Police search teams need a remote-controlled, four-wheeled bomb disposal robot with a manipulator arm. It must go up to a suspect parcel in a train aisle, a hall or a car park, look at it from all sides, pick it up and carry it away, while the operator stays out of range.

A small firm will build the robots to order, one customer at a time, with small differences in cameras and radios. This is a premium product. Reliability and repair with ordinary tools count for more than price.

It works outdoors, in rain and dust, by radio or on a tether. The operator must see ahead, behind and into the gripper. If power is lost, neither arm nor load may fall. A stop button on the robot must cut all drives and leave the video running. The customers' tether ends in an M12 A-coded plug with four pins, and their charger in an M12 T-coded plug.

| Need | Target or limit |
|---|---|
| Volume | 25 a year |
| Width, arm in line | at most 550 mm |
| Mass, lifted by two people | at most 52 kg |
| Payload | 3 kg, also at full stretch |
| Pick 3 kg from a level floor | 1.2 m ahead of the wheels, 0.6 m beside them |
| Height the gripper reaches | 1.6 m |
| Gripper | opens 130 mm, grips with 100 N |
| Speed on the level | 0.8 m/s |
| Slope, straight up | 25° |
| Kerb | 100 mm |
| Supply | 24 V, 2 h at 140 W average |

# The design

### A long arm on a narrow base

The floor pick and the 550 mm width pull against each other, so tipping sizes the layout before strength does. I take 300 mm tyres, 480 mm over their outer faces, on a 562 mm wheelbase. The other load cases are the arm level and fully stretched with 3 kg, the hull being raised at a kerb, the 25° slope, and power lost with a load in the air.

The turret stands 207 mm ahead of the hull's middle, with batteries and electronics behind it. In the middle it would lose those 207 mm of reach ahead. The price is that it stands only 74 mm behind the front axle.

To pick from the floor, the hand (530 mm from wrist to tips) hangs plumb. The wrist must then reach 1.2 m plus the 224 mm from turret to tyre front, or 1.42 m. An upper arm of 940 mm and a forearm of 712 mm give 1.65 m.

### Flippers carry the nose

On the wheels alone, the centre of mass may move 225 mm forward with a 1.25 margin (281 / 1.25). That allows 3 kg at only about 1.0 m from the turret, which is too short. To give the same support as what follows, a longer wheelbase would have to put the front axle almost 300 mm further out, and the robot would always need that room to turn. Four swinging arms with rollers do it on demand: with the front pair down, support moves out to 575 mm from the middle, and the limit to 460 mm.

They also help at the kerb. With 54 mm under the belly, a 100 mm edge would foul the hull by about 20 mm just before the rear tyres reach it. At the end of their travel, 36° and 32° below level, the pairs reach about 83 mm below the front tyres (311 × sin 36° + 50 − 150) and about 65 mm below the rear ones.

Raising the nose with the arm forward asks about 589 N × 506 / 856 × 0.294 m = 102 N m of the front pair. One 70 N m gearmotor gives 70 × 46 / 18 = 179 N m before losses, and I rate it at 130. A cross shaft drives the second arm and saves a 2.2 kg motor at each end.

### One motor a side

Each side has a 250 W gearmotor of 30 N m and 65 rpm on the rear axle, and an 06B chain to the front. Two more motors would weigh 4 kg, against 1.5 kg of chains and sprockets. If the whole 60 N m peak goes forward, the chain pulls 60 / 0.0214 = 2.8 kN, about a third of what breaks it. The axles run in bearings inside the flipper hubs, so wheel and flipper share one axis.

### Three joints of one pattern

Level and stretched, the shoulder carries 3 kg × 9.81 × 2.17 m = 64 N m of load, and 11 kg × 9.81 × 1.1 m = 119 N m of arm, about 180 N m together. Turret, shoulder and elbow share one output stage: a size 25 strain wave set at 160 to 1 and a 50 × 80 × 13 crossed roller bearing. It is rated at 140 N m average and 229 peak. A larger set would carry the stretched arm without limit, but it doesn't fit a 96 mm drum, and at the elbow its weight would load the shoulder again. That rules it out for the elbow, not for the shoulder.

At the shoulder, a 0.45 N m servo with a 4 to 1 belt gives 0.45 × 4 × 160 × 0.7 = 200 N m. Its 0.6 N m brake holds 384 N m. The belt lets the motor lie beside the reducer and keeps the drum short. Eight M6 screws of class 12.9 hold each side of the hub by friction, and dowels take the brake's full torque.

The elbow needs 3 × 9.81 × 1.23 + 6.1 × 9.81 × 0.66 = 76 N m. A 0.95 N m motor on the joint's own axis gives 0.95 × 160 × 0.7 = 106 N m, and its 1 N m brake holds 160.

The upper tube, 60 × 3 mm in 6061, sees about 25 MPa at 180 N m, clear of its screw holes.

### A worm at the wrist, a screw in the hand

The wrist needs 3 × 9.81 × 0.52 + 2.8 × 9.81 × 0.26 = 22 N m. A fourth strain wave stage would bring 0.67 kg of bought rings and a 96 mm drum to the end of the arm. A worm with a 20-tooth bronze wheel fits in a housing 50 mm wide, with its motor in the tube. At the 45 N m peak its thrust is 45 / 0.0202 = 2.2 kN, under the bearings' 2.4 kN. One tooth alone would see 2230 / (12 × 2 × 0.32) = 290 MPa, where many phosphor bronzes yield, so the load sharing must be worked out, and a stronger bronze or a larger worm and wheel chosen if it falls short.

The roll axis turns without end through a slip ring. Without a brake, a load held off that axis would turn the hand when power is lost, so the roll motor has a spring brake that holds 12 N m at its shaft. It makes motor and hand 16 mm longer. The fingers are pulled shut by an M8 screw. At 2.4 N m and a friction of 0.15 it pulls about 2.9 kN. Two fingers, a 13 mm crank and 114 mm to the tip make that about 165 N, less the pins' friction. The thread locks itself, so a load stays gripped without power. Needle thrust bearings keep the pull out of the gearhead.

### Made singly, 25 times a year

No mould or casting tool pays at this volume. Plates are laser cut and then drilled, housings milled, round pieces turned, and tubes sawn, bonded and screwed. The hull's pan, rear deck and cover are folded from sheet; the arm's covers and the camera housings are printed in PA12. Flipper arms and hubs, fork, palm and fingers are 7075; the flippers' gears and the output hubs are 42CrMo4. Motors, reducers, bearings, batteries, radios and cameras are bought.

### Power, stop and wires

Two 12.8 V, 15 Ah batteries in series hold 384 Wh. Two relays in series cut the motor rail. Each has its own contact in the stop button, and video hangs on another rail. Every motor has its drive on the bus, so only power, CAN and video climb the arm. They run along the joint axes inside guard tubes. At the elbow a flat coil of braid takes ±135°, and at the wrist an open loop is easier to replace. Two loops outside the nose carry only the tether's signals.

### Order of work and repair

The frame comes first, then flipper drives, wheel drives, decks, masts and wheels. Shoulder, elbow, wrist and hand are built on the bench and joined by the tubes. Harnesses, belly pan, batteries and covers come last. A wheel comes off with eight screws, its axle screw left tight. The batteries charge in place, or lift out by loops once the cover, their leads and their strap are off.

### Check against the brief

- **Width:** met, 480 mm.
- **Mass:** missed. Hull 11.2, running gear 28, batteries 4, turret and shoulder 5.5, arm 11 and wire 0.3 kg make an estimated 60 kg. The flippers and their drives are the price of the reach. For lifting, the arm must come off at a coupling with a plug beside the shoulder; that leaves 60 − 11 = 49 kg, and 3 kg for what the coupling and a larger shoulder add, which must still be weighed. How the coupling carries the brake's 384 N m without play, and how it parts the wires on the joint's axis, has still to be worked out.
- **3 kg at full stretch:** missed as a lasting rating. 180 N m is under the peak but over the lasting 140, so it is for short moves, straight ahead with the front flippers down. To the side the robot would tip. The shoulder alone must get a size 32 set, in a wider drum and a taller housing; its motor's 200 N m is so near the load that lasting work must still be tested. Is straight ahead enough for you? Full stretch to the side needs more than 550 mm of width.
- **Pick ahead:** met on estimated masses with the front flippers down, 1.43 m. At 1.2 m the shoulder carries about its lasting rating.
- **Pick beside:** met on estimated masses. At 0.6 m the centre of mass moves (5.8 × 0.84 + 3.3 × 0.73 + 5 × 0.37) / 63 = 0.145 m, against a limit of 0.171, which it nears at 0.76 m.
- **Height:** met, over 1.8 m with the forearm still well bent.
- **Gripper:** opening met, about 150 mm at the tips. Force to be tested.
- **Speed:** met, 65 rpm × π × 0.3 m = 1.0 m/s.
- **Slope:** torque met, 400 N against about 280. Tyre grip to be tested. Against tipping, the centre of mass may stand 0.225 / tan 25° = 0.48 m high if it is midway between the axles; the arm's pose for climbing must be worked out.
- **Kerb, rain and dust:** to be tested.
- **Run time:** met on paper, 384 / 140 = 2.7 h.
- **Power loss:** met on paper. Arm and load stay up, and the roll brake's 12 N m hold 3 kg up to 12 / (3 × 9.81) = 0.4 m off the roll axis. A torn shoulder belt would part the arm from its brake, so the new shoulder needs one on the reducer's input.
- **Views and plugs:** met by the layout.
- **Radio and tether:** both are in the layout; how far they carry is to be tested.
- **Repair with ordinary tools:** met for wheels and batteries. The arm's pressed bearings and bonded tubes need a workshop, so spare units for it must be planned.
- **Stop:** to be tested. The relays belong on the main board, whose circuit is not drawn yet.
- **Cost:** not costed.

Three weak spots remain. Stability depends on the controller, which sums the centre of mass and stops a move in time. A second processor on the main board therefore checks that sum and, past the limit, slows the drives to rest and passes only moves that lead back. Its circuit is still to be drawn with the rest of the board, and whether the brakes' jolt at a stop can tip the robot has to be tested. Arm and flippers have no hard stops, which must be added at the ends of their travel. The cable loops stand about 216 mm ahead of the tyres and can snag: they need a guard, or a way through the deck like the stop button's wires.

You will find neither the arm's coupling nor the shoulder's size 32 set in the model that follows. Both must be in it, with the hard stops and the safer loops, and the main board's circuit with its second processor must be drawn, before I release it for building.

design.py (build123d, millimetres) builds the pieces and their assembly, and ends with product, the parts list, where each made piece names the folder of its shop programs. Part 1 of 6:

FILE: design.py
"""Four-wheeled bomb disposal (EOD) robot with four flippers, a five-axis tube arm and a gripper."""
import math
from collections import defaultdict
from contextlib import contextmanager
from functools import cache

from build123d import *


# ---- Hull. x runs from the turret end (front) to the cover end (rear); the near side is -y.
AXLE_X, AXLE_Z = 281, 150
HULL_X, BELLY_Z, BELLY_CHAMFER = 411, 57, 58
SIDE_IN, SIDE_T = 119, 6
SIDE_OUT = SIDE_IN + SIDE_T
SHEET_T, BEND_R = 1.5, 2
EDGE_BREAK = 0.3  # brushed or milled where a hand meets a piece that is too large to tumble
TURRET_DECK_Z, PLATE_T = 188, 8
REAR_DECK_Z, REAR_DECK_T, STEP_X = 211, 2, -43
SIDE_TOP = REAR_DECK_Z - REAR_DECK_T
CROSS_XS, CROSS_TOP, CROSS_SCREW_ZS = (-29, 79), 112, (72, 99)
BED_X0, BED_X1, BED_Z, BED_SCREW_XS = 250, 308, 119, (260, 302)
TURRET_DECK_SCREW_XS = (-400, -372, -210, -170, -125, -55)
REAR_DECK_SCREW_XS = (-15, 110, 235, 330, 400)
PAN_SCREW_XS, PAN_SCREW_ZS, PAN_SCREW_Y = (-320, -160, 0, 160, 320), (135, 170), 50
BATTERY_X, BATTERY_L, BATTERY_W, BATTERY_H = 25, 95, 98, 151  # standing on end, the 151 x 98 terminal face to the rear
BATTERY_Y, TERMINAL_Y, TERMINAL_DOWN, WEBBING_W, WEBBING_T, BATTERY_PAD_T = 49.25, 30, 14, 25, 1, 3
BATTERY_Z = REAR_DECK_Z - WEBBING_T - BATTERY_H
HATCH_X0, HATCH_X1, HATCH_Y, STRAP_Y = -26, 122, 101, 110.5
STRAP_W, STRAP_H, STRAP_POST_L, STRAP_PAD_T = 40, 15, 8, 10
STRAP_Z = SIDE_TOP + STRAP_POST_L
BATTERY_GUARD_Y, BATTERY_GUARD_SCREW_Y, BATTERY_GUARD_SCREW_ZS = 99, 110, (64, 107)
BOARD_X, BOARD_L, BOARD_W, BOARD_T, BOARD_EDGE, STANDOFF_L = 200, 130, 160, 1.6, 5, 10
BOARD_Z, MAIN_FUSE_AT = SIDE_TOP + STANDOFF_L, (-26, 0)
RADIO_X, RADIO_Y, RADIO_SIZE = 215, 101, (80, 30, 50)

# ---- Cover: the outside of its side view, from the front foot over the top to the rear foot
FOAM_T, GASKET_SET, CORNER_FOOT_T = 5, 3.5, 5
COVER_Z = REAR_DECK_Z + GASKET_SET
COVER = [(-34, COVER_Z), (-34, 306), (150, 406), (227, 406), (296, 314), (296, COVER_Z)]
COVER_Y, NOTCH_X, NOTCH_Y = 150, 271, 88
COVER_FOOT, COVER_SCREW_XS, COVER_SCREW_Y = 22, (0, 100, 200), 137

# ---- Wheels and flippers. Along an axle, sizes count outward from the middle of the hull.
TYRE_D, TYRE_W, TYRE_MID, KNOBS = 300, 52, 214, 40
VALVE_D, VALVE_HOLE, VALVE_AT = 8, 8.5, 209  # ISO 4570 Schrader valve
RIM_D, BEAD_D, RIM_IN, RIM_OUT, DISC_T = 220, 203, 196, 232, 4  # ISO 5775 bead seat 203
WELL_R, WELL_IN, WELL_OUT = BEAD_D / 2 - 6, 204, 216  # one side of a bead drops into it, so that the other passes the flange
RIM_HOLES, RIM_HOLE_D, RIM_HOLE_R, RIM_SCREW_R, HUB_PILOT_D = 8, 28, 62, 34, 50
AXLE_D, AXLE_END, IDLER_START, DRIVE_START, AXLE_THREAD = 20, 223, 90, 42, 16
HUB_END, HUB_CAP_D, HUB_CAP_SPIGOT = 226, HUB_PILOT_D - 1, 2  # the spigot centres the cap in the hub, so that the rim passes over it
AXLE_SLIP_D, AXLE_COLLAR_D = AXLE_D - 0.02, 25  # g6 under sprocket, wheel hub and gear motor
WHEEL_KEY_AT, SPROCKET_KEY_AT, MOTOR_KEY_AT, AXLE_KEY = 200, 105, 62, (6, 20, 3.5)  # DIN 6885: width, length, depth
LONG_KEY = (AXLE_KEY[0], 32, AXLE_KEY[2])  # in the gear motor, which reverses the whole side's torque, and in the aluminium wheel hubs
SPROCKET_IN, CHAIN_MID, CHAIN_PITCH, CHAIN_H, CHAIN_ROLLER, SPROCKET_TEETH = 94, 110, 9.525, 8.2, 6.35, 14  # ISO 606 06B
SPROCKET_R = CHAIN_PITCH / 2 / math.sin(math.pi / SPROCKET_TEETH)
TENSIONER_X, TENSIONER_SIZE, TENSIONER_STEP = 170, (40, 57, 19), 9
TENSIONER_Z = AXLE_Z - SPROCKET_R - CHAIN_H / 2 - TENSIONER_SIZE[1] / 2
TENSIONER_HOLES = [(x, (1.5 - row) * TENSIONER_STEP) for row in range(4) for x in (-10, 10)]
TENSIONER_SCREWS = [(TENSIONER_X + x, TENSIONER_Z + z) for x, z in TENSIONER_HOLES[:2]]
GEARBOX_MID, GEARBOX_W = 64, 52
MODULE, HUB_TEETH, PINION_TEETH, BACKLASH = 2, 46, 18, 0.15
GEAR_CENTRES, PINION_SPREAD, MOTOR_DIP = MODULE * (HUB_TEETH + PINION_TEETH) / 2, 22, 5
CASE_DIP, CROSS_DIP = MOTOR_DIP + PINION_SPREAD, MOTOR_DIP + 2 * PINION_SPREAD
GEAR_BORE, GEAR_FROM, GEAR_TO, GEAR_KEY_AT, GEAR_PRESS = 70, 130, 150, 139, 0.04
PINION_IN, PINION_OUT, PINION_BORE, PINION_KEY, PINION_KEY_AT, SHAFT_END = 126.2, 158, 16, (5, 28, 3), 142, 168
FLIPPER_MOTOR_D, FLIPPER_BODY_D, FLIPPER_MOTOR_L, FLIPPER_PILOT_D, FLIPPER_SCREW_R = 63, 52, 184, 40, 26
JOURNAL_D, BUSH_D, CROSS_BUSH_D, CROSS_SHAFT_D = 56, 60, 18, PINION_BORE - 0.02
CASE_R, CASE_LOBE_R, CASE_SCREW_R, CASE_BUSH, CASE_OUT = 59, 35, 55.3, 162, 173
FLIPPER_IN, FLIPPER_T, FLIPPER_L, FLIPPER_ROOT_R, FLIPPER_TIP_R, FLIPPER_BOLT_R = 176, 6, 311, 49, 33, 24.5
FLIPPER_HOLES = ((96, 52), (177, 44), (253, 36))  # distance from the axle, diameter
FLIPPER_OUT = FLIPPER_IN + FLIPPER_T
FLIPPER_ANGLES = {-1: 11, 1: 188}
ROLLER_D, ROLLER_CORE_D, ROLLER_IN, ROLLER_WEB, ROLLER_OUT, ROLLER_BEARINGS = 100, 88, 188, 203, 220, (190, 202)

# ---- Fittings on the decks
MAST_X, MAST_D, MAST_COLLAR_Z, MAST_TOP, MAST_SCREW_ZS, AERIAL_Z = -87, 30, 307, 506, (134, 174), 536
CAMERA_XS, CAMERA_Y, CAMERA_Z, CAMERA_BOX = {-1: -380, 1: 355}, -60, 300, (90, 60, 48)
PEDESTAL_W, PEDESTAL_T, PEDESTAL_TOP = 60, 22, 312
PEDESTAL_Y = CAMERA_Y - CAMERA_BOX[1] / 2 - PEDESTAL_T / 2
CAMERA_TOP, TOP_FITTING_DX = CAMERA_Z + CAMERA_BOX[2] / 2, -7
LAMP_FORK_Z, LAMP_FORK_FLOOR, LAMP_Z = 375, 388, 403
BOX_X, BOX_Y, BOX_SIZE, BOX_LID_T = -325, 49, (80, 138, 83), 4
CHARGE_AT, TETHER_EYE_AT, SOCKET_HOLE = (320, 88), (-386, 104), 16.3
WALL, BOX_WALL = 2.5, 3.5  # printed housings
CAMERA_ROOFS = {-1: WALL, 1: 5.5}  # the rear one carries the lamp post

# ---- Arm. A link's x runs along it, and its angle counts up from +x.
TURRET_X, TURRET_Z, SHOULDER_Z = -207, 165, 437
UPPER_L, UPPER_ANGLE, UPPER_D, UPPER_WALL = 940, 120.5, 60, 3
FORE_L, FORE_ANGLE, FORE_D, OUTER_D, FORE_WALL, OUTER_WALL = 712, 23.5, 50, 42, 2.5, 4
HAND_L, HAND_ANGLE, WRIST_DROP = 530, 38.5, 28
COLLAR_D, COLLAR_H, COLLAR_SCREW_R = 120, 20, 54
COLUMN_D, COLUMN_BORE, COLUMN_TOP, RING_D, RING_H = 72, 60, 300, 84, 20
UPPER_START, SOCKET_END, SOCKET_D, SOCKET_SCREWS_AT = 76, 127, 68, 114
BAND_STARTS, BAND_L = (SOCKET_END, 740), 30
ELBOW_NECK, ELBOW_SPIGOT, ELBOW_SCREWS_AT, CLAMP_AT, CLAMP_L = 74, 120, 81, 105, 32  # back from the elbow
FORE_START, FORE_SPIGOT, FORE_SCREWS_AT, FORE_BAND_L = 66, 112, 100, 16
REDUCER_START, FORE_END, REDUCER_END, REDUCER_SCREWS_AT, FORE_EXIT = 420, 466, 486, 452, 512
TORCH_AT, TORCH_UP, TORCH_D, TORCH_L, TORCH_TANG_R = 402, 49, 36, 230, 13
TORCH_FOOT, TORCH_BUTTON, TORCH_SET, THUMB_HOLE = 90, 165, 200, 20  # along the holder

# ---- Drum joint (turret, shoulder, elbow). z points to the output
DRUM_D, DRUM_FACE, CAP_D = 96, 31, 84
XROLLER = (50, 80, 13)  # bore, outside, width
RING_NIP = 0.03  # the seat between hub and link is so much narrower than the bearing's inner ring
RETAINER_T, RETAINER_SCREW_R, SEAL_D, SEAL_OD = 5, 44, 62, 70
HUB_FACE, HUB_BACK, OUTPUT_SCREW_R, FLEX_SCREW_R = -3, -16, 19, 15
# Each circle has eight M6 of class 12.9 at 16 kN on a hard ring: friction holds 288 N m at the flexspline and 365 at the link. The dowels alone carry the brake's 380.
FLEX_DOWEL_R, FLEX_DOWEL_L, OUTPUT_DOWEL_R, OUTPUT_DOWEL_L, WASHER_RING_D, WASHER_RING_T = 13, 12, 21.5, 20, 50, 3
LINER_BORE, LINER_D, LINER_FLARE_D, LINER_PROUD = 9, 10.1, 13, 2  # tight in the guard tube's 10 mm bore
SPLINE_D, SPLINE_SEAT, SPLINE_BACK, SPLINE_SCREW_R, CUP_D, RATIO = 85, -38, -48, 37.5, 63, 160
PLATE_FACE, PLATE_BACK, INPUT_D, GUARD_D = -50, -56, 17, 12
DRUM_BACK = PLATE_FACE + 0.3  # the drive plate bears on the circular spline alone, and sealant fills the gap
BELT_MID, BELT_CENTRES, BELT_W, BELT_PITCH, PULLEY_TEETH = -69, 91.2, 9, 3, (60, 15)
SERVO_D, SERVO_L, SERVO_SCREW_R = 60, 56, 23
BLOCK_W, BLOCK_H, BLOCK_FOOT = 86, 126, SHOULDER_Z - COLUMN_TOP
BLOCK_SCREWS = [(x, y) for x in (-39, 39) for y in (-66, -118)]
WIRE_HOLE_Y, WIRE_HOLE_D, BRIDGE_SCREW_R, BRIDGE_Z, BELT_COVER_Z, SHOULDER_CAP_Z = -55, 10.5, 35.5, -84, -81, -102
ELBOW_BACK, CARRIER_FACE, CARRIER_BACK, BRAKE_BACK, DRIVE_BACK, BRAKE_SCREW_R, ELBOW_CAP_Z = -62, -54, -94, -110, -124, 24, -153
ROOT_IN, ROOT_OUT, ROOT_NECK, ROOT_TIE_AT, ROOT_WIRE_AT = 6, 18, 51, 34, 59
ROOT_COVER_R, ROOT_COVER_END, ROOT_COVER_H, COIL_R0, COIL_R1, COIL_END, COIL_SWEEP = 40, 74, 19, 18, 28, 300, 225  # the elbow's wires wind and unwind in a flat coil under the cover
SEAL_T, SEAL_SET, SEAL_W, SEAL_FLANGE_T, SEAL_STOP_D = 2, 1.4, 4, 4, 5.8  # the arm's covers: foam gaskets, squeezed 30% until a stop round each screw lands
MOTOR_ROOM, MOTOR_LIP_T, MOTOR_COVER_H = (-35, 35, 1 - BLOCK_H, -49), 5, 25

# ---- Wrist and hand, along the link from the wrist axis
WRIST_W, WRIST_R, WRIST_BACK, WRIST_BORE, WRIST_SCREWS_AT = 50, 28, -72, 47, (-64, -46)
WORM_TEETH, WORM_D, WORM_L, WORM_HELIX, WHEEL_W, HEX_AF = 20, 15.6, 32, 7.3, 12, 12
WORM_SHOULDER = WRIST_R - 2  # the outer faces of the worm's two bearings
HEX_HOLE = HEX_AF + 0.12  # through the wheel, bedded in retaining compound
FORK_HEX, SLIT_W, SLIT_END, PINCH_X, PINCH_SEAT = HEX_AF + 0.06, 1, 22, -11, 20  # each cheek is slit, and a screw draws it shut on the shaft
PAN_X, PAN_Z, KNUCKLE_R, KNUCKLE_TOP, PAN_SWING = 63, 29, 6, 47, 90  # the wrist camera's hinge on the fork
WORM_LEAD = math.pi * MODULE / math.cos(math.radians(WORM_HELIX))
CHEEK_IN, CHEEK_OUT, CHEEK_R, FORK_BASE, NECK_D, NECK_END, NECK_ENTRY = 27, 34, 25, 60, 48, 104, 88
CONE_BORE, CONE_END, BULKHEAD, BARREL_D, BARREL_BORE, BARREL_END = 44, 206, 221, 60, 55, 303
HAND_SCREWS_AT = (112, 211, 295)
HEAD_W, HEAD_END, SPINDLE_D, SPINDLE_END, FLANGE_D, FLANGE_SCREW_R = 50, 336, 30, 361, 46, 19
ROLL_BEARINGS, SLIP_RING_END, STEM_D, ROLL_MOTOR_L = (306, 329), 245, 14, 90
PALM_START, PALM_FLOOR, PALM_W, PALM_T = 377, 389, 68, 28
PALM_HOLES, PALM_HOLE_D = ((401, 23), (420, 10)), 5
PIVOT_X, PIVOT_Y, FINGER_T, TAIL_T = 416, 24, 18, 12
CRANK_PIN, NUT_PIN = (412, 11), (396, 11)
FINGER_HOLES = ((438, 26.5, 7), (456, 26, 7), (474, 22.5, 7), (492, 16, 7), (510, 9.5, 5))
PAD_L, PAD_T, SCREW_PITCH, NUT_TRAVEL = 24, 3, 1.25, 9
NUT_SQUEEZE = 0.15  # past shut: it takes up the pins' play and presses the pads into each other
JAW = ((HAND_L, PAD_T), (504, PAD_T), (480, 14), (454, 18), (PIVOT_X + 6, 17))  # a finger's inner face: four flats, each with a pad
POD_AT, POD_D, POD_DROP, RAIL_DROP = 252, 46, 88, 42

TIGHT = 0.012  # a bearing's interference on its shaft (m5) and in its seat (M6)
GRIP, LIGHT_GRIP = TIGHT / 2, TIGHT / 3  # on the radius; the lighter for stubs that stand still
PIN_HOLE = {3: 2.98, 4: 3.97, 6: 5.97, 8: 7.97}  # reamed undersize for pressed pins
SLIP_HOLE = {3: 3.02, 4: 4.03, 6: 6.03}  # reamed for pins that turn or slide
GLUE_GAP = 0.2  # on the diameter, where a drawn tube is bonded

UP = (Align.CENTER, Align.CENTER, Align.MIN)
DOWN = (Align.CENTER, Align.CENTER, Align.MAX)
CUT = Mode.SUBTRACT
FLIP = Rot(180, 0, 0)
ALONG = Location(Plane.YZ)  # lays a piece's z along a link's x
SIDES = (-1, 1)


# ======================================================================== sketches and features
def polar(r, angle):
    return r * math.cos(math.radians(angle)), r * math.sin(math.radians(angle))


def polygon(corners):
    """A face through corners (x, y); a third number rounds the corner, or chamfers it if negative."""
    ways = []
    for before, here, after in zip(corners[-1:] + corners, corners, corners[1:] + corners[:1]):
        p, size = Vector(*here[:2]), here[2] if len(here) > 2 else 0
        a, b = (Vector(*before[:2]) - p).normalized(), (Vector(*after[:2]) - p).normalized()
        half = math.radians(a.get_angle(b)) / 2
        back = size / math.tan(half) if size > 0 else -size
        crown = p + (a + b).normalized() * (size / math.sin(half) - size) if size > 0 else None
        ways.append((p + a * back, crown, p + b * back, size))
    with BuildSketch() as face:
        with BuildLine():
            for (start, crown, end, size), following in zip(ways, ways[1:] + ways[:1]):
                if size > 0:
                    ThreePointArc(start, crown, end)
                elif size < 0:
                    Line(start, end)
                Line(end, following[0])
        make_face()
    return face.sketch


def section(corners):
    """Half the section of a round piece, from corners (radius, z)."""
    return Plane.XZ * polygon(corners)


def seam(r, z):
    """The corners of a shallow groove round a piece, going up."""
    return [(r, z), (r - 0.5, z), (r - 0.5, z + 2), (r, z + 2)]


def wrap(*circles):
    """The face inside a taut band round circles (x, y, radius), listed anticlockwise."""
    normals = []
    for (x, y, r), (u, v, s) in zip(circles, circles[1:] + circles[:1]):
        normals.append(math.degrees(math.atan2(v - y, u - x) - math.acos((r - s) / math.hypot(u - x, v - y))))
    arcs = [[Vector(x, y) + Vector(*polar(r, a + (b - a) % 360 * f)) for f in (0, 0.5, 1)] for (x, y, r), a, b in zip(circles, normals[-1:] + normals, normals)]
    with BuildSketch() as face:
        with BuildLine():
            for arc, following in zip(arcs, arcs[1:] + arcs[:1]):
                ThreePointArc(*arc)
                Line(arc[2], following[0])
        make_face()
    return face.sketch


def oblong(x0, x1, y0, y1, r=0):
    return polygon([(x0, y0, r), (x1, y0, r), (x1, y1, r), (x0, y1, r)])


def beside(line, t):
    """An open line of corners, moved t to its right."""
    rights = [Vector(b[1] - a[1], a[0] - b[0]).normalized() for a, b in zip(line, line[1:])]
    moves = [(a + b) * (t / (1 + a.dot(b))) for a, b in zip(rights[:1] + rights, rights + rights[-1:])]
    return [(p[0] + m.X, p[1] + m.Y) for p, m in zip(line, moves)]


def folded(line, t):
    """The edge of a bent sheet that lies to the right of a line of corners."""
    other = beside(line, t)
    lefts = [(b[0] - a[0]) * (c[1] - b[1]) > (b[1] - a[1]) * (c[0] - b[0]) for a, b, c in zip(line, line[1:], line[2:])]
    here = [(*p, BEND_R if left else BEND_R + t) for p, left in zip(line[1:], lefts)]
    there = [(*p, BEND_R + t if left else BEND_R) for p, left in zip(other[1:], lefts)]
    return polygon([line[0], *here, line[-1], other[-1], *there[::-1], other[0]])


def teeth(count, backlash=BACKLASH, helix=0):
    """The outline that a 20 degree hob leaves, with a tooth on +x."""
    stretch, slope, nose = 1 / math.cos(math.radians(helix)), math.tan(math.radians(20)), 0.2 * MODULE
    pitch = MODULE * count * stretch / 2
    root, tip = pitch - 1.25 * MODULE, pitch + MODULE
    flank = lambda v: math.pi * MODULE / 4 + backlash / 2 + (v - pitch) * slope
    land = flank(root + nose) - nose / math.cos(math.radians(20))
    hob = [(land + polar(nose, a)[0], root + nose + polar(nose, a)[1]) for a in range(-90, -19, 10)]
    hob += [(flank(v), v) for v in (root + nose + k * MODULE / 20 for k in range(45))]

    def half_gap(r):
        passes = [(way * math.sqrt(max(r * r - v * v, 0)), u * stretch, v) for u, v in hob if v <= r + 1e-9 for way in SIDES]
        return math.degrees(max(math.atan2(x, v) - (x - u) / pitch for x, u, v in passes))

    step = 360 / count
    side = [(r, step / 2 - half_gap(r)) for r in (root + (tip - root) * f for f in (0, 0.04, 0.14, 0.3, 0.5, 0.75, 1))]
    with BuildLine() as tooth:
        Spline(*[polar(r, -a) for r, a in side])
        ThreePointArc(polar(tip, -side[-1][1]), (tip, 0), polar(tip, side[-1][1]))
        Spline(*[polar(r, a) for r, a in side[::-1]])
        Line(polar(root, side[0][1]), polar(root, step - side[0][1]))
    return Face(Wire([edge.rotate(Axis.Z, k * step) for k in range(count) for edge in tooth.edges()]))


def hexagon(across):
    return polygon([polar(across / math.sqrt(3), a) for a in range(0, 360, 60)])


def at_z(z, sketch):
    return Plane.XY.offset(z) * sketch


def at_x(x, sketch):
    """The sketch's x and y become the piece's y and z."""
    return Plane.YZ.offset(x) * sketch


def at_y(y, sketch):
    """The sketch's x and y become the piece's x and z; it extrudes toward -y."""
    return Plane.XZ.offset(-y) * sketch


def disc(d, z0, z1, at=(0, 0), mode=Mode.ADD):
    with Locations((*at, min(z0, z1))):
        Cylinder(d / 2, abs(z1 - z0), align=UP, mode=mode)


# A seat is the place of a screw's head: its hole runs along the seat's -z.
def seats(points, z, under=False):
    return [Pos(x, y, z) * (FLIP if under else Pos()) for x, y in points]


def circle_of(r, count, start=0):
    return [polar(r, start + 360 * k / count) for k in range(count)]


def radial(d, z, angles=(0, 90, 180, 270)):
    return [Rot(0, 0, a) * Pos(d / 2, 0, z) * Rot(0, 90, 0) for a in angles]


def within(frame, places):
    return [frame * p for p in places]


def drill(places, d, depth):
    with Locations(*places):
        Cylinder(d / 2, depth, align=DOWN, mode=CUT)


def boss(places, d, depth):
    with Locations(*places):
        Cylinder(d / 2, depth, align=DOWN)


PITCH = {2: 0.4, 3: 0.5, 4: 0.7, 5: 0.8, 6: 1, 8: 1.25, 12: 1.75, 16: 1.5, 22: 1.5}
CLEAR = {2: 2.4, 3: 3.4, 4: 4.5, 5: 5.5, 6: 6.6, 8: 9}
PILOT = 2.3  # for 2.9 mm screws in PA12


def tap(places, size, depth):
    """A blind thread, drilled three pitches deeper."""
    drill(places, size, depth)
    drill(places, size - PITCH[size], depth + 3 * PITCH[size])


def countersink(places, size, depth):
    drill(places, CLEAR[size], depth)
    with Locations(*places):
        Cone(size / 2, 1.12 * size, 0.62 * size, align=DOWN, mode=CUT)  # ISO 10642


def lead_in(place, d, hollow=False):
    """The chamfer at the mouth of a bore or the tip of a spigot."""
    r, side = d / 2, 1 if hollow else -1
    revolve(place * section([(r + side * 0.6, 0), (r - side * 0.4, 0), (r - side * 0.4, -1)]), Axis.Z.located(place), mode=CUT)


def break_edges(chosen, size):
    """The chamfer on these edges, or round these faces; 0 leaves the blank as it is cut."""
    if size:
        chamfer(chosen.edges(), size)


def brush(sheet, size):
    """The broken edge all round the outline of a folded sheet."""
    across = sheet.edges().filter_by(lambda e: math.isclose(e.length, SHEET_T, abs_tol=0.01))
    cut = sheet.faces().filter_by(lambda f: any(e in across for e in f.edges()))
    break_edges(cut.edges() - across, size)


def socket(places, width, height):
    """A connector's shroud, with its mouth on the seat."""
    with Locations(*places):
        Box(width + 1.6, height + 1.6, 5, align=DOWN)
        Box(width, height, 2, align=DOWN, mode=CUT)


OPPOSITE = (0, 180)


def keyseat(d, z, key, angles=(0,)):
    width, length, depth = key
    for angle in angles:
        extrude(Rot(0, 0, angle) * at_x(d / 2 - depth, wrap((0, z - (length - width) / 2, width / 2), (0, z + (length - width) / 2, width / 2))), width, mode=CUT)


def keyway_top(d, key):
    return d / 2 + key[0] - key[2] + 0.3


def keyway(d, z0, z1, key, angles=(0,)):
    for angle in angles:
        extrude(Rot(0, 0, angle) * at_z(z0, oblong(0, keyway_top(d, key), -key[0] / 2, key[0] / 2)), z1 - z0, mode=CUT)


# ======================================================================== standard parts
@cache
def make_ring(bore, outside, length):
    with BuildPart() as ring:
        disc(outside, 0, length)
        disc(bore, 0, length, mode=CUT)
    return ring.part


@cache
def make_screw(name):
    kind, size = name.split()[:2]
    d, length = map(float, size.lstrip("M").split("x"))
    with BuildPart() as screw:
        shank = [(0, -length), (d / 2, -length, -0.1 * d)] if kind.startswith("ISO") else [(0, -length), (0.1 * d, -length), (d / 2, d - length)]
        if kind == "ISO4762":
            r, top = {2: 3.8, 3: 5.5, 4: 7, 5: 8.5, 6: 10, 8: 13}[d] / 2, d
            head = [(d / 2, 0), (r, 0), (r, top, -0.1 * d)]
        elif kind == "ISO10642":
            head, top = [(d / 2, -0.62 * d), (1.12 * d, 0)], 0
        elif kind == "WOOD":
            head, top = [(d / 2, -d / 2), (d, 0)], 0
        elif kind == "ISO4026":
            head, top = [(d / 2, 0)], 0
        else:
            r, top = (0.95 if d < 6 else 0.875) * d, (0.8 if kind == "TAPPING" else 0.55) * d
            head = [(d / 2, 0), (r, 0), (r, 0.3 * top), (0.8 * r, 0.75 * top), (0.5 * r, top)]  # the dome as two cones
        revolve(section([*shank, *head, (0, top)]), Axis.Z)
        extrude(at_z(top, hexagon(d * (0.5 if kind == "ISO4026" else 0.65))), -0.35 * d, mode=CUT)
    return screw.part


@cache
def make_nut(d, across, height, insert=0):
    with BuildPart() as nut:
        extrude(hexagon(across), height)
        disc(0.88 * across, 0, height + insert)
        disc(d, 0, height + insert, mode=CUT)
    return nut.part


@cache
def make_pin(d, length):
    with BuildPart() as pin:
        revolve(section([(0, 0), (d / 2, 0, -0.4), (d / 2, length, -0.4), (0, length)]), Axis.Z)
    return pin.part


BEARINGS = {7000: (10, 26, 8), 6001: (12, 28, 8), 6004: (20, 42, 12), 6803: (17, 26, 5), 6804: (20, 32, 7), 6806: (30, 42, 7)}


@cache
def make_bearing_ring(number, outer):
    """The outer ring is drawn with the balls and seals, which stand back from its faces."""
    bore, outside, width = BEARINGS[number]
    r, s, land = bore / 2, outside / 2, 0.16 * (outside - bore)
    half = [(r + land + 0.05, 0.3), (s - land, 0.3), (s - land, 0), (s, 0, -0.3)] if outer else [(r, 0, -0.3), (r + land, 0)]
    with BuildPart() as ring:
        revolve(section(half + [(p[0], width - p[1], *p[2:]) for p in half[::-1]]), Axis.Z)
    return ring.part


@cache
def make_flanged(bore, outside, length, flange_d, flange_t):
    """A bush or clinch nut: the flange stands on z = 0, the sleeve hangs below."""
    with BuildPart() as bush:
        disc(flange_d, 0, flange_t)
        disc(outside, -length, 0)
        disc(bore, -length, flange_t, mode=CUT)
    return bush.part


@cache
def make_seal(bore, outside):
    r, s = bore / 2, outside / 2
    with BuildPart() as seal:
        revolve(section([(s, 0), (s, 4), (r + 0.8, 4), (r, 1.5), (r, 0.5), (r + 1, 0.5), (r + 1.8, 2.8), (s - 1.2, 2.8), (s - 1.2, 0)]), Axis.Z)
    return seal.part


@cache
def make_circlip(groove, t, lug, back, hole, wide, gap):
    inner, across = groove / 2, (gap + wide) / 2
    with BuildPart() as clip:
        with BuildSketch() as outline:
            with Locations((0, 0.2 * back)):
                Circle(inner + 0.8 * back)
            with Locations(*[(side * across, -0.6 * inner) for side in SIDES]):
                Rectangle(wide, inner + lug, align=(Align.CENTER, Align.MAX))
            Circle(inner + lug, mode=Mode.INTERSECT)
            Circle(inner, mode=CUT)
            Rectangle(gap, inner + 2 * lug, align=(Align.CENTER, Align.MAX), mode=CUT)
            fillet(outline.vertices(), 0.15 * back)
            with Locations(*[(side * across, -math.sqrt((inner + lug - hole) ** 2 - across ** 2)) for side in SIDES]):
                Circle(hole / 2, mode=CUT)
        extrude(amount=t)
    return clip.part


@cache
def make_crossed_roller_ring(outer):
    """The row of rollers is drawn as one ridge on the inner ring."""
    (bore, outside, width), p, h = XROLLER, 64.3 / 2, 4.9 * 0.707
    c, edge, seam = width / 2, -0.05 * width, 0.02 * width
    with BuildPart() as ring:
        if outer:
            r, s = p + 0.25, outside / 2
            revolve(section([(r, 0), (s, 0, edge), (s, c - seam), (s - 0.4, c - seam), (s - 0.4, c + seam), (s, c + seam), (s, width, edge), (r, width), (r, c + h), (r + h, c), (r, c - h)]), Axis.Z)
        else:
            r, s = bore / 2, p - 0.25
            revolve(section([(r, 0, edge), (s, 0), (s, c - h), (p, c - h), (p + h, c), (p, c + h), (s, c + h), (s, width), (r, width, edge)]), Axis.Z)
    return ring.part


@cache
def make_key(d, key):
    """It lies in its seat on the +x side of a shaft along z."""
    width, length, depth = key
    with BuildPart() as bar:
        extrude(at_x(d / 2 - depth, wrap((0, -(length - width) / 2, width / 2), (0, (length - width) / 2, width / 2))), width)
    return bar.part


# ======================================================================== hull
def axle(end, side, angle=0, offset=(0, 0)):
    """A frame on the front (-1) or rear (1) axle, in the hull's middle: z outward, x at an angle in the side view."""
    x, z = polar(1, angle)
    return Location(Plane((end * AXLE_X + offset[0], 0, AXLE_Z + offset[1]), (x, 0, z), (0, side, 0)))


def outward(end, dip):
    """The direction from an axle toward its end of the hull, dipping below level."""
    return -dip if end > 0 else 180 + dip


def on_side(points, side, y=SIDE_OUT):
    return [Location(Plane((x, side * y, z), (1, 0, 0), (0, side, 0))) for x, z in points]


def under_cases(points):
    """Where points of a gear case fall on a side plate, at both axles."""
    spots = [(axle(end, -1, outward(end, CASE_DIP)) * Pos(x, y)).position for end in SIDES for x, y in points]
    return [(p.X, p.Z) for p in spots]


CASE_SCREWS = [(90.6, 0), *(polar(CASE_SCREW_R, a) for a in (95, 150, 210, 265))]
CASE_DOWELS = [polar(CASE_SCREW_R - 1, a) for a in (120, 240)]
MOTOR_OFFSET = {end: polar(GEAR_CENTRES, outward(end, MOTOR_DIP)) for end in SIDES}
CROSS_OFFSET = {end: polar(GEAR_CENTRES, outward(end, CROSS_DIP)) for end in SIDES}
FRAME_SCREWS = [(x, z) for x in CROSS_XS for z in CROSS_SCREW_ZS] + [(x, BED_Z - PLATE_T / 2) for x in BED_SCREW_XS]
TURRET_DECK_SCREWS = [(x, TURRET_DECK_Z - PLATE_T / 2) for x in TURRET_DECK_SCREW_XS]
MAST_SCREWS = [(MAST_X, z) for z in MAST_SCREW_ZS]
GEARBOX_SCREWS = [(dx, GEARBOX_MID + dy) for dx in (-20, 20) for dy in (-18, 18)]
BED_HOLES = [(AXLE_X + x, side * y) for side in SIDES for x, y in GEARBOX_SCREWS]
BOARD_HOLES = [(x * (BOARD_L / 2 - BOARD_EDGE), y * (BOARD_W / 2 - BOARD_EDGE)) for x in SIDES for y in (-1, 0, 1)]
STANDOFFS = [(BOARD_X + x, y) for x, y in BOARD_HOLES]
RADIO_HOLES = [(-30, 0), (30, 0)]
RADIO_SCREWS = [(RADIO_X + x, side * RADIO_Y) for side in SIDES for x, _ in RADIO_HOLES]
COVER_SCREWS = [(x, side * COVER_SCREW_Y) for side in SIDES for x in COVER_SCREW_XS]
STRAP_SCREWS = [(BATTERY_X, side * STRAP_Y) for side in SIDES]
EDGE_Y = SIDE_IN + SIDE_T / 2
REAR_DECK_SCREWS = [(x, side * EDGE_Y) for side in SIDES for x in REAR_DECK_SCREW_XS]
PEDESTAL_SCREWS = {end: [(CAMERA_XS[end] + dx, PEDESTAL_Y) for dx in (-21, 21)] for end in SIDES}
BOX_HOLES = [(x, y) for x in (-24, 24) for y in (-40, 13)]
BOX_SCREWS = [(BOX_X + x, BOX_Y + y) for x, y in BOX_HOLES]
COAX_HOLES, GROMMET_HOLE = [(MAST_X, side * 88) for side in SIDES], 11
GLAND_Y, GLAND_Z, GLAND_PITCH, GLAND_RECESS, GLAND_ROOM, GLAND_LAND = 40, 160, 30, 13.5, 11, 10  # the glands' mouths stand behind the tyres' front
GLAND_BAY = (GLAND_Y - GLAND_PITCH / 2 - GLAND_ROOM, GLAND_Y + GLAND_PITCH / 2 + GLAND_ROOM, GLAND_Z - GLAND_ROOM)  # its sides and its floor
HULL_GLANDS = [Pos(GLAND_RECESS - HULL_X, GLAND_Y + side * GLAND_PITCH / 2, GLAND_Z) * Rot(0, -90, 0) for side in SIDES]
GLAND_BOX_SCREWS = [(9 - HULL_X, y + side * GLAND_LAND / 2) for side, y in zip(SIDES, GLAND_BAY)]
BOX_WIRE_AT = (22, -14)  # switch and stop wires go straight down through the deck
DECK_WIRE_AT = (BOX_X + BOX_WIRE_AT[0], BOX_Y + BOX_WIRE_AT[1])
COLLAR_SCREWS = circle_of(COLLAR_SCREW_R, 8, 22.5)


def pan_seats(y, lift):
    """The belly pan's screws along one side plate, lift outside the plate's edge."""
    ends = [Pos(end * (HULL_X + lift), y, z) * Rot(0, end * 90, 0) for end in SIDES for z in PAN_SCREW_ZS]
    return seats([(x, y) for x in PAN_SCREW_XS], BELLY_Z - lift, True) + ends


BELLY = [(-HULL_X, TURRET_DECK_Z), (-HULL_X, BELLY_Z + BELLY_CHAMFER), (BELLY_CHAMFER - HULL_X, BELLY_Z),
         (HULL_X - BELLY_CHAMFER, BELLY_Z), (HULL_X, BELLY_Z + BELLY_CHAMFER), (HULL_X, SIDE_TOP)]
PAN_SEATS = [*pan_seats(-EDGE_Y, SHEET_T), *pan_seats(EDGE_Y, SHEET_T), *seats([(x, s * PAN_SCREW_Y) for x in CROSS_XS for s in SIDES], BELLY_Z - SHEET_T, True)]


@cache
def make_side_plate():
    """It lies flat: its y is the height above the floor."""
    with BuildPart() as plate:
        extrude(polygon([BELLY[0], *((*p, BEND_R) for p in BELLY[1:-1]), BELLY[-1], (STEP_X, SIDE_TOP), (STEP_X, TURRET_DECK_Z)]), SIDE_T)
        disc(2 * CASE_R + 4, 0, SIDE_T, (-AXLE_X, AXLE_Z))
        for end in SIDES:
            middle = Pos(end * AXLE_X, AXLE_Z)
            drill([middle * Pos(0, 0, SIDE_T)], BUSH_D, SIDE_T)
            drill([middle * Pos(*CROSS_OFFSET[end], SIDE_T)], CROSS_BUSH_D, SIDE_T)
            drill([middle * Pos(*MOTOR_OFFSET[end], SIDE_T)], FLIPPER_PILOT_D, SIDE_T)
            countersink(within(middle * Pos(*MOTOR_OFFSET[end]), seats(circle_of(FLIPPER_SCREW_R, 4, 45), SIDE_T)), 5, SIDE_T)
        drill(seats(under_cases(CASE_SCREWS), SIDE_T), 4, SIDE_T)
        drill(seats(under_cases(CASE_DOWELS), SIDE_T), PIN_HOLE[4], SIDE_T)
        drill(seats(FRAME_SCREWS + TURRET_DECK_SCREWS, SIDE_T), CLEAR[4], SIDE_T)
        drill(seats(MAST_SCREWS + TENSIONER_SCREWS, SIDE_T), 5, SIDE_T)
        edge_seats = pan_seats(0, 0) + seats([(x, 0) for x in REAR_DECK_SCREW_XS], SIDE_TOP)
        tap(within(Pos(0, 0, SIDE_T / 2) * Rot(-90, 0, 0), edge_seats), 3, 8)
    return plate.part


@cache
def make_cross_member():
    """It lies flat: its x runs across the hull."""
    with BuildPart() as bar:
        extrude(at_z(-PLATE_T / 2, oblong(-SIDE_IN, SIDE_IN, BELLY_Z, CROSS_TOP)), PLATE_T)
        for x in (-70, 0, 70):
            extrude(at_z(-PLATE_T / 2, oblong(x - 30, x + 30, BELLY_Z + 14, CROSS_TOP - 10, 8)), PLATE_T, mode=CUT)
        tap([Pos(s * SIDE_IN, z) * Rot(0, s * 90, 0) for s in SIDES for z in CROSS_SCREW_ZS], 4, 11.5)
        tap([Pos(s * PAN_SCREW_Y, BELLY_Z) * Rot(90, 0, 0) for s in SIDES], 3, 8)
        drill(seats([(s * BATTERY_GUARD_SCREW_Y, z) for s in SIDES for z in BATTERY_GUARD_SCREW_ZS], PLATE_T / 2), CLEAR[4], PLATE_T)
    return bar.part


@cache
def make_motor_bed():
    with BuildPart() as bed:
        extrude(at_z(BED_Z, oblong(BED_X0, BED_X1, -SIDE_IN, SIDE_IN)), -PLATE_T)
        extrude(at_z(BED_Z, oblong(BED_X0 + 11, BED_X1 - 11, -34, 34, 8)), -PLATE_T, mode=CUT)
        drill(seats(BED_HOLES, BED_Z), CLEAR[5], PLATE_T)
        tap([p for side in SIDES for p in on_side(FRAME_SCREWS[-2:], side, SIDE_IN)], 4, 11.5)
    return bed.part


@cache
def make_turret_deck():
    with BuildPart() as deck:
        extrude(at_z(TURRET_DECK_Z, oblong(-HULL_X, STEP_X, -SIDE_IN, SIDE_IN)), -PLATE_T)
        for points, d in (([(TURRET_X, 0)], COLUMN_D + 4), ([(TURRET_X + x, y) for x, y in COLLAR_SCREWS], CLEAR[6]), (PEDESTAL_SCREWS[-1] + GLAND_BOX_SCREWS, CLEAR[4]),
                          ([(CAMERA_XS[-1], PEDESTAL_Y)], 14), (BOX_SCREWS, 4), ([TETHER_EYE_AT], 6), (COAX_HOLES + [DECK_WIRE_AT], GROMMET_HOLE)):
            drill(seats(points, TURRET_DECK_Z), d, PLATE_T)
        tap([p for side in SIDES for p in on_side(TURRET_DECK_SCREWS, side, SIDE_IN)], 4, 11.5)
    return deck.part


@cache
def make_rear_deck(edge=EDGE_BREAK):
    start = STEP_X + 5
    half = [(start, COVER_Y, 2), (NOTCH_X + 2, COVER_Y, 2), (NOTCH_X + 2, SIDE_OUT, 2), (HULL_X + SHEET_T, SIDE_OUT, 2)]
    with BuildPart() as deck:
        extrude(at_z(SIDE_TOP, polygon([(x, -y, r) for x, y, r in half] + half[::-1])), REAR_DECK_T)
        break_edges(deck.faces().filter_by(Axis.Z), edge)
        lip = [(STEP_X - REAR_DECK_T, TURRET_DECK_Z + 0.3), (STEP_X - REAR_DECK_T, REAR_DECK_Z), (start + 2 * edge, REAR_DECK_Z)]
        extrude(at_y(0, folded(lip, REAR_DECK_T)), SIDE_IN - 0.5, both=True)
        extrude(at_z(SIDE_TOP, oblong(HATCH_X0, HATCH_X1, -HATCH_Y, HATCH_Y, 3)), REAR_DECK_T, mode=CUT)
        for points, d in ((REAR_DECK_SCREWS + RADIO_SCREWS, CLEAR[3]), (COVER_SCREWS, 5.5), (PEDESTAL_SCREWS[1], CLEAR[4]), (STRAP_SCREWS, 7.1), (STANDOFFS, 4.2),
                          ([(CAMERA_XS[1], PEDESTAL_Y)], 14), ([CHARGE_AT], SOCKET_HOLE)):
            drill(seats(points, REAR_DECK_Z), d, REAR_DECK_T)
    return deck.part


@cache
def make_belly_pan(edge=EDGE_BREAK):
    with BuildPart() as pan:
        extrude(at_y(0, folded(BELLY, SHEET_T)), SIDE_OUT, both=True)
        extrude(at_x(-HULL_X, oblong(*GLAND_BAY, TURRET_DECK_Z + 5, 4)), -SHEET_T, mode=CUT)  # open at the top: the pan drops away from the glands
        brush(pan, edge)
        drill(PAN_SEATS, 3.8, SHEET_T)
    return pan.part


@cache
def make_gland_box():
    """It hangs under the turret deck and carries the hull's glands, so that no wire passes the belly pan, which seals on its face."""
    (y0, y1, floor), top = GLAND_BAY, TURRET_DECK_Z - PLATE_T
    with BuildPart() as box:
        extrude(at_x(-HULL_X, polygon([(y0 - GLAND_LAND, top), (y0 - GLAND_LAND, floor - 6, 9), (y1 + GLAND_LAND, floor - 6, 9), (y1 + GLAND_LAND, top)])), GLAND_RECESS + BOX_WALL)
        extrude(at_x(-HULL_X, oblong(*GLAND_BAY, top - BOX_WALL, 4)), GLAND_RECESS, mode=CUT)
        drill(HULL_GLANDS, 12.3, BOX_WALL)
        drill(seats(GLAND_BOX_SCREWS, top), 3.3, 14)
    return box.part


COVER_INSIDE, BREATHER_SEAT = beside(COVER, SHEET_T), on_side([(188, 382)], 1, COVER_Y)[0]
(_x0, _z0), (_x1, _z1) = COVER_INSIDE[3:5]
REAR_SLOPE = math.degrees(math.atan2(_z1 - _z0, _x1 - _x0))
NOTCH_Z = _z0 + (NOTCH_X - _x0) * math.tan(math.radians(REAR_SLOPE))


@cache
def make_cover_top(edge=EDGE_BREAK):
    with BuildPart() as top:
        extrude(at_y(0, folded(COVER, SHEET_T)), COVER_Y, both=True)
        corner = Pos(NOTCH_X, NOTCH_Z) * Rot(0, 0, REAR_SLOPE) * oblong(0, 200, -100, 20)
        for side in SIDES:
            extrude(at_y(side * NOTCH_Y, corner), -side * COVER_Y, mode=CUT)
        brush(top, edge)
    return top.part


@cache
def make_near_cover_side():
    inside, y, bend = COVER_INSIDE, -COVER_Y, BEND_R + SHEET_T
    foot_z, foot_end, wall_end = COVER_Z + CORNER_FOOT_T, NOTCH_X - 30, NOTCH_X - bend - 1
    with BuildPart() as wall:
        wall_z = NOTCH_Z + (wall_end - NOTCH_X) * math.tan(math.radians(REAR_SLOPE))
        extrude(at_y(y + SHEET_T, polygon([(inside[0][0], foot_z), (wall_end, foot_z), (wall_end, wall_z), *((*p, BEND_R) for p in inside[3:0:-1])])), SHEET_T)
        extrude(at_x(inside[0][0], folded([(y + COVER_FOOT, COVER_Z), (y, COVER_Z), (y, foot_z)], SHEET_T)), foot_end - inside[0][0])
        extrude(at_z(foot_z, folded([(inside[5][0], -NOTCH_Y), (NOTCH_X, -NOTCH_Y), (NOTCH_X, y), (wall_end, y)], SHEET_T)), NOTCH_Z - foot_z)
        drop = NOTCH_Z + bend * math.tan(math.radians(REAR_SLOPE))
        trim = [(wall_end, NOTCH_Z + 1), (wall_end, drop), (NOTCH_X + bend, drop), (*inside[4], BEND_R), (inside[4][0], inside[4][1] - 5), (inside[4][0] + 5, NOTCH_Z + 1)]
        extrude(at_y(0, polygon(trim)), NOTCH_Y + bend, mode=CUT)
        drill(seats(COVER_SCREWS[:3], COVER_Z, True), 5.4, SHEET_T)
    return wall.part


@cache
def make_far_cover_side():
    with BuildPart() as wall:
        mirror(make_near_cover_side(), Plane.XZ)
        drill([BREATHER_SEAT], 12.3, SHEET_T)
    return wall.part


@cache
def make_cover_gasket():
    """One frame of closed-cell foam under the cover."""
    with BuildPart() as gasket:
        for inset, y, mode in ((-3, COVER_Y, Mode.ADD), (6, COVER_Y - COVER_FOOT, CUT)):
            step, end = NOTCH_X - max(inset, -2), COVER[-1][0] - inset
            half = [(COVER[0][0] + inset, y), (step, y), (step, NOTCH_Y - inset), (end, NOTCH_Y - inset)]
            extrude(polygon([(u, -v, 2) for u, v in half] + [(u, v, 2) for u, v in half[::-1]]), FOAM_T, mode=mode)
        drill(seats(COVER_SCREWS, FOAM_T), 9.6, FOAM_T)
    return gasket.part


@cache
def make_corner_foot():
    """It carries the cover's foot on round the stepped corner."""
    y, start, end = -COVER_Y, NOTCH_X - 30, COVER_INSIDE[5][0]
    with BuildPart() as foot:
        extrude(polygon([(start, y), (NOTCH_X + 2, y), (NOTCH_X + 2, -NOTCH_Y - 3), (end, -NOTCH_Y - 3), (end, 5 - NOTCH_Y), (NOTCH_X - 6, 5 - NOTCH_Y), (NOTCH_X - 6, y + 8), (start, y + 8)]), CORNER_FOOT_T)
    return foot.part


@cache
def make_breather():
    """It lets the batteries' gas out of the closed hull."""
    with BuildPart() as vent:
        extrude(hexagon(17), 5)
        disc(12, -8, 0)
        disc(7, -8, 3, mode=CUT)
    return vent.part


TERMINALS = [Pos(BATTERY_L / 2 + 3, side * TERMINAL_Y, BATTERY_H - TERMINAL_DOWN) * Rot(0, 90, 0) for side in SIDES]


@cache
def make_battery():
    with BuildPart() as battery:
        extrude(oblong(-BATTERY_L / 2, BATTERY_L / 2, -BATTERY_W / 2, BATTERY_W / 2, 3), BATTERY_H)
        boss(TERMINALS, 12, 3)  # M5 terminals, without the bolts that come in them
    return battery.part


@cache
def make_battery_loop():
    """It runs round the battery, and its slack stands behind the strap as a handle."""
    x, top = BATTERY_L / 2, BATTERY_H
    with BuildPart() as loop:
        for t, mode in ((WEBBING_T, Mode.ADD), (0, CUT)):
            band = [(-x - t, -t), (x + t, -t), (x + t, top + 45 + t, 11 + t), (x - 24 - t, top + 45 + t, 11 + t), (x - 24 - t, top + t, 3 - t), (-x - t, top + t)]
            extrude(at_y(0, polygon(band)), WEBBING_W / 2, both=True, mode=mode)
    return loop.part


@cache
def make_battery_pad():
    """One lies each side of a loop."""
    with BuildPart() as pad:
        extrude(oblong(-45, 45, -12, 12, 3), BATTERY_PAD_T)
    return pad.part


@cache
def make_strap_pad():
    """It is squeezed 3 mm, and so still presses on a short case, or once it has set."""
    with BuildPart() as pad:
        extrude(oblong(-15, 15, -42, 42, 3), STRAP_PAD_T)
    return pad.part


@cache
def make_battery_strap():
    """A channel on two posts."""
    x0, x1 = BATTERY_X - STRAP_W / 2, BATTERY_X + STRAP_W / 2
    with BuildPart() as strap:
        extrude(at_y(0, folded([(x1, STRAP_H), (x1, 0), (x0, 0), (x0, STRAP_H)], SHEET_T)), STRAP_Y + 8, both=True)
        drill(seats(STRAP_SCREWS, SHEET_T), CLEAR[4], SHEET_T)
    return strap.part


BATTERY_BAY = (CROSS_XS[1] - CROSS_XS[0] - PLATE_T) / 2  # from the batteries' middle to a cross member

BATTERY_GUARD_SEATS = [Pos(side * (BATTERY_BAY - SHEET_T), BATTERY_GUARD_SCREW_Y, z) * Rot(0, -side * 90, 0) for side in SIDES for z in BATTERY_GUARD_SCREW_ZS]


@cache
def make_battery_guard():
    """The side wall of the batteries' bay, between case and chain: screwed to both cross members, and propped by the edge of the hatch."""
    x, y, foot, waist = BATTERY_BAY, BATTERY_GUARD_Y, BELLY_Z + 0.5, CROSS_TOP + 3
    half = [(x - BEND_R - SHEET_T - 2, waist), (x - BEND_R - SHEET_T - 2, 180, 3), (20, REAR_DECK_Z + 3, 3)]
    with BuildPart() as guard:
        extrude(at_z(foot, folded([(x, SIDE_IN - 1.5), (x, y), (-x, y), (-x, SIDE_IN - 1.5)], SHEET_T)), waist - foot)
        extrude(at_y(y + SHEET_T, polygon(half + [(-p[0], *p[1:]) for p in half[::-1]])), SHEET_T)
        extrude(at_y(y + SHEET_T, oblong(-30, 30, foot + 16, waist - 14, 6)), SHEET_T, mode=CUT)
        drill(BATTERY_GUARD_SEATS, 5.4, SHEET_T)
    return guard.part


@cache
def make_main_board():
    with BuildPart() as board:
        extrude(oblong(-BOARD_L / 2, BOARD_L / 2, -BOARD_W / 2, BOARD_W / 2), BOARD_T)
        drill(seats(BOARD_HOLES, BOARD_T), 3.2, BOARD_T)
        disc(2.4, 0, BOARD_T, MAIN_FUSE_AT, CUT)  # for the fuse holder's peg
    return board.part


RADIO_PLUG, RADIO_SMA = (Pos(-RADIO_SIZE[0] / 2 - proud, 0, z) * Rot(0, -90, 90) for proud, z in ((2, 36), (6, 18)))


@cache
def make_radio():
    length, width, height = RADIO_SIZE
    with BuildPart() as radio:
        extrude(oblong(-length / 2, length / 2, -width / 2, width / 2, 3), height)
        with Locations(*[(0, y, height) for y in (-9, -3, 3, 9)]):
            Box(length, 3, 8, mode=CUT)  # cooling ribs
        drill(seats(RADIO_HOLES, 0, True), 3, 8)
        socket([RADIO_PLUG], 12.4, 5.8)
        boss([RADIO_SMA], 6.3, 6)
    return radio.part


@cache
def make_tie_mount():
    with BuildPart() as mount:
        Box(16, 16, 1.5, align=UP)
        Box(8, 8, 4.5, align=UP)
        with Locations((0, 0, 1.5)):
            Box(4, 8, 1.6, align=UP, mode=CUT)
    return mount.part


# ======================================================================== flippers and wheels
PINION_AXES = [polar(GEAR_CENTRES, side * PINION_SPREAD) for side in SIDES]


def case_outline(inset):
    return wrap((0, 0, CASE_R - inset), *((*p, CASE_LOBE_R - inset) for p in PINION_AXES))


@cache
def make_gear_case():
    """Covers the greased flipper gears, and carries the hub's outer bush and seal and the outer bushes of the pinion shafts."""
    with BuildPart() as case:
        extrude(at_z(SIDE_OUT, case_outline(0)), SIDE_T)
        extrude(at_z(SIDE_OUT, case_outline(7.5)), CASE_BUSH + 3 - SIDE_OUT)
        disc(75, CASE_BUSH, CASE_OUT)
        boss(seats(PINION_AXES, CASE_OUT), CROSS_BUSH_D + 8, CASE_OUT - CASE_BUSH)
        extrude(at_z(SIDE_OUT, case_outline(10)), CASE_BUSH - SIDE_OUT, mode=CUT)
        disc(BUSH_D, CASE_BUSH, CASE_OUT, mode=CUT)
        drill(seats(PINION_AXES, CASE_BUSH, True), CROSS_BUSH_D, SHAFT_END + 1 - CASE_BUSH)
        revolve(section([(0, CASE_OUT - 5), (32, CASE_OUT - 5), (32, CASE_OUT - 0.5), (32.5, CASE_OUT), (0, CASE_OUT)]), Axis.Z, mode=CUT)
        drill(seats(CASE_SCREWS, SIDE_OUT + SIDE_T), CLEAR[4], SIDE_T)
        drill(seats(CASE_DOWELS[:1], SIDE_OUT + SIDE_T), 4, SIDE_T)
        extrude(at_z(SIDE_OUT, Pos(*CASE_DOWELS[1]) * wrap((0, -0.5, 2.02), (0, 0.5, 2.02))), SIDE_T, mode=CUT)  # the second dowel only clocks it
    return case.part


FLIPPER_BOLTS = circle_of(FLIPPER_BOLT_R, 4, 30) + circle_of(FLIPPER_BOLT_R, 4, 60)
FLIPPER_DOWELS = circle_of(FLIPPER_BOLT_R, 4)  # they centre the arm and carry its torque
AXLE_COLLAR = (SIDE_IN + BEARINGS[6004][2], FLIPPER_IN - BEARINGS[6004][2])


@cache
def make_flipper_hub():
    r, s, seat, a, b, (c, d) = JOURNAL_D / 2 - 0.03, 21 - GRIP, (GEAR_BORE + GEAR_PRESS) / 2, SIDE_IN, FLIPPER_IN, AXLE_COLLAR
    with BuildPart() as hub:
        revolve(section([(0, a), (r, a, -0.5), (r, SIDE_OUT + 2.2), (seat, SIDE_OUT + 2.2, -0.5), (seat, GEAR_TO), (38, GEAR_TO), (38, GEAR_TO + 3), (32, GEAR_TO + 3), (32, CASE_BUSH - 2.2), (r, CASE_BUSH - 2.2),
                         (r, b, -0.5), (0, b)]), Axis.Z)
        revolve(section([(0, a), (s + 0.4, a), (s, a + 0.4), (s, c), (19, c), (19, d), (s, d), (s, b - 0.4), (s + 0.4, b), (0, b)]), Axis.Z, mode=CUT)  # two 6004 seats
        keyseat(GEAR_BORE, GEAR_KEY_AT, AXLE_KEY, OPPOSITE)
        tap(seats(FLIPPER_BOLTS, b), 4, 11)
        drill(seats(FLIPPER_DOWELS, b), SLIP_HOLE[4], 7)
        drill(seats(FLIPPER_DOWELS, b), 3.8, 9)
    return hub.part


@cache
def make_flipper_gear():
    """A steel ring with hardened teeth, pressed and keyed on the light hub."""
    with BuildPart() as gear:
        extrude(at_z(GEAR_FROM, teeth(HUB_TEETH)), GEAR_TO - GEAR_FROM)
        disc(GEAR_BORE, GEAR_FROM, GEAR_TO, mode=CUT)
        keyway(GEAR_BORE, GEAR_FROM, GEAR_TO, AXLE_KEY, OPPOSITE)
    return gear.part


PINION_TEETH_FROM, PINION_TEETH_TO, PINION_GROOVE_D = GEAR_FROM - 1, GEAR_TO + 1, 15.2


@cache
def make_pinion():
    with BuildPart() as pinion:
        extrude(at_z(PINION_TEETH_FROM, teeth(PINION_TEETH)), PINION_TEETH_TO - PINION_TEETH_FROM)
        disc(28, PINION_IN, PINION_OUT)
        disc(PINION_BORE, PINION_IN, PINION_OUT, mode=CUT)
        keyway(PINION_BORE, PINION_IN, PINION_OUT, PINION_KEY, OPPOSITE)
    return pinion.part


def pinion_end(r):
    """The end of a 16 mm shaft, with its DIN 471 groove and its journal in the gear case."""
    return [(r, PINION_OUT), (PINION_GROOVE_D / 2, PINION_OUT), (PINION_GROOVE_D / 2, PINION_OUT + 1.1), (r, PINION_OUT + 1.1), (r, SHAFT_END, -0.5), (0, SHAFT_END)]


@cache
def make_cross_shaft():
    end = pinion_end(CROSS_SHAFT_D / 2)
    with BuildPart() as shaft:
        revolve(section([(p[0], -p[1], *p[2:]) for p in end[::-1]] + end), Axis.Z)
        for side in SIDES:
            keyseat(PINION_BORE, side * PINION_KEY_AT, PINION_KEY, OPPOSITE)
    return shaft.part


FLIPPER_MOTOR_SEATS = seats(circle_of(FLIPPER_SCREW_R, 4, 45), SIDE_IN)


@cache
def make_flipper_motor():
    with BuildPart() as motor:
        disc(FLIPPER_MOTOR_D, SIDE_IN - 85, SIDE_IN)
        disc(FLIPPER_BODY_D, SIDE_IN - FLIPPER_MOTOR_L, SIDE_IN)
        disc(FLIPPER_PILOT_D, SIDE_IN, SIDE_IN + 3)
        disc(20.1, SIDE_IN - 20, SIDE_IN + 3, mode=CUT)
        drill(FLIPPER_MOTOR_SEATS, 5, 12)
    return motor.part


@cache
def make_flipper_motor_shaft():
    with BuildPart() as shaft:
        revolve(section([(0, SIDE_IN - 20), (10, SIDE_IN - 20), (10, PINION_IN), (PINION_BORE / 2, PINION_IN), *pinion_end(PINION_BORE / 2)]), Axis.Z)
        keyseat(PINION_BORE, PINION_KEY_AT, PINION_KEY, OPPOSITE)
    return shaft.part


@cache
def make_flipper_arm(edge=EDGE_BREAK):
    with BuildPart() as arm:
        extrude(wrap((0, 0, FLIPPER_ROOT_R), (FLIPPER_L, 0, FLIPPER_TIP_R)), FLIPPER_T)
        for x, d in ((0, 36), *FLIPPER_HOLES):
            disc(d, 0, FLIPPER_T, (x, 0), CUT)
        break_edges(arm.faces().filter_by(Axis.Z), edge)
        disc(6.4, 0, FLIPPER_T, (FLIPPER_L, 0), CUT)
        drill(seats(FLIPPER_BOLTS, FLIPPER_T), CLEAR[4], FLIPPER_T)
        drill(seats(FLIPPER_DOWELS, FLIPPER_T), PIN_HOLE[4], FLIPPER_T)
    return arm.part


def tyre_key(r):
    """The rib by which a roller's tyre stays on."""
    a, b = ROLLER_IN + 8, ROLLER_IN + 16
    return [(r, a), (r - 2, a), (r - 2, b), (r, b)]


@cache
def make_roller():
    r, s, (a, b) = ROLLER_CORE_D / 2, 14 - 0.04, ROLLER_BEARINGS
    with BuildPart() as roller:
        revolve(section([(s, ROLLER_IN, -0.5), (r, ROLLER_IN, -0.5), *tyre_key(r), (r, ROLLER_OUT, -0.5), (r - 4, ROLLER_OUT), (r - 10, b + 9), (s, b + 9, -0.5),
                         (s, b), (12, b), (12, a + 8), (s, a + 8)]), Axis.Z)  # two 6001 seats
        revolve(Plane.XZ * oblong(20, r - 7, ROLLER_IN, ROLLER_WEB), Axis.Z, mode=CUT)  # hollow toward the arm
    return roller.part


@cache
def make_roller_tyre():
    with BuildPart() as tyre:
        revolve(section([(ROLLER_CORE_D / 2 - 1, ROLLER_IN), (ROLLER_D / 2, ROLLER_IN, 3), (ROLLER_D / 2, ROLLER_OUT, 3), (ROLLER_CORE_D / 2 - 1, ROLLER_OUT),
                         *tyre_key(ROLLER_CORE_D / 2 - 1)[::-1]]), Axis.Z)  # stretched on
    return tyre.part
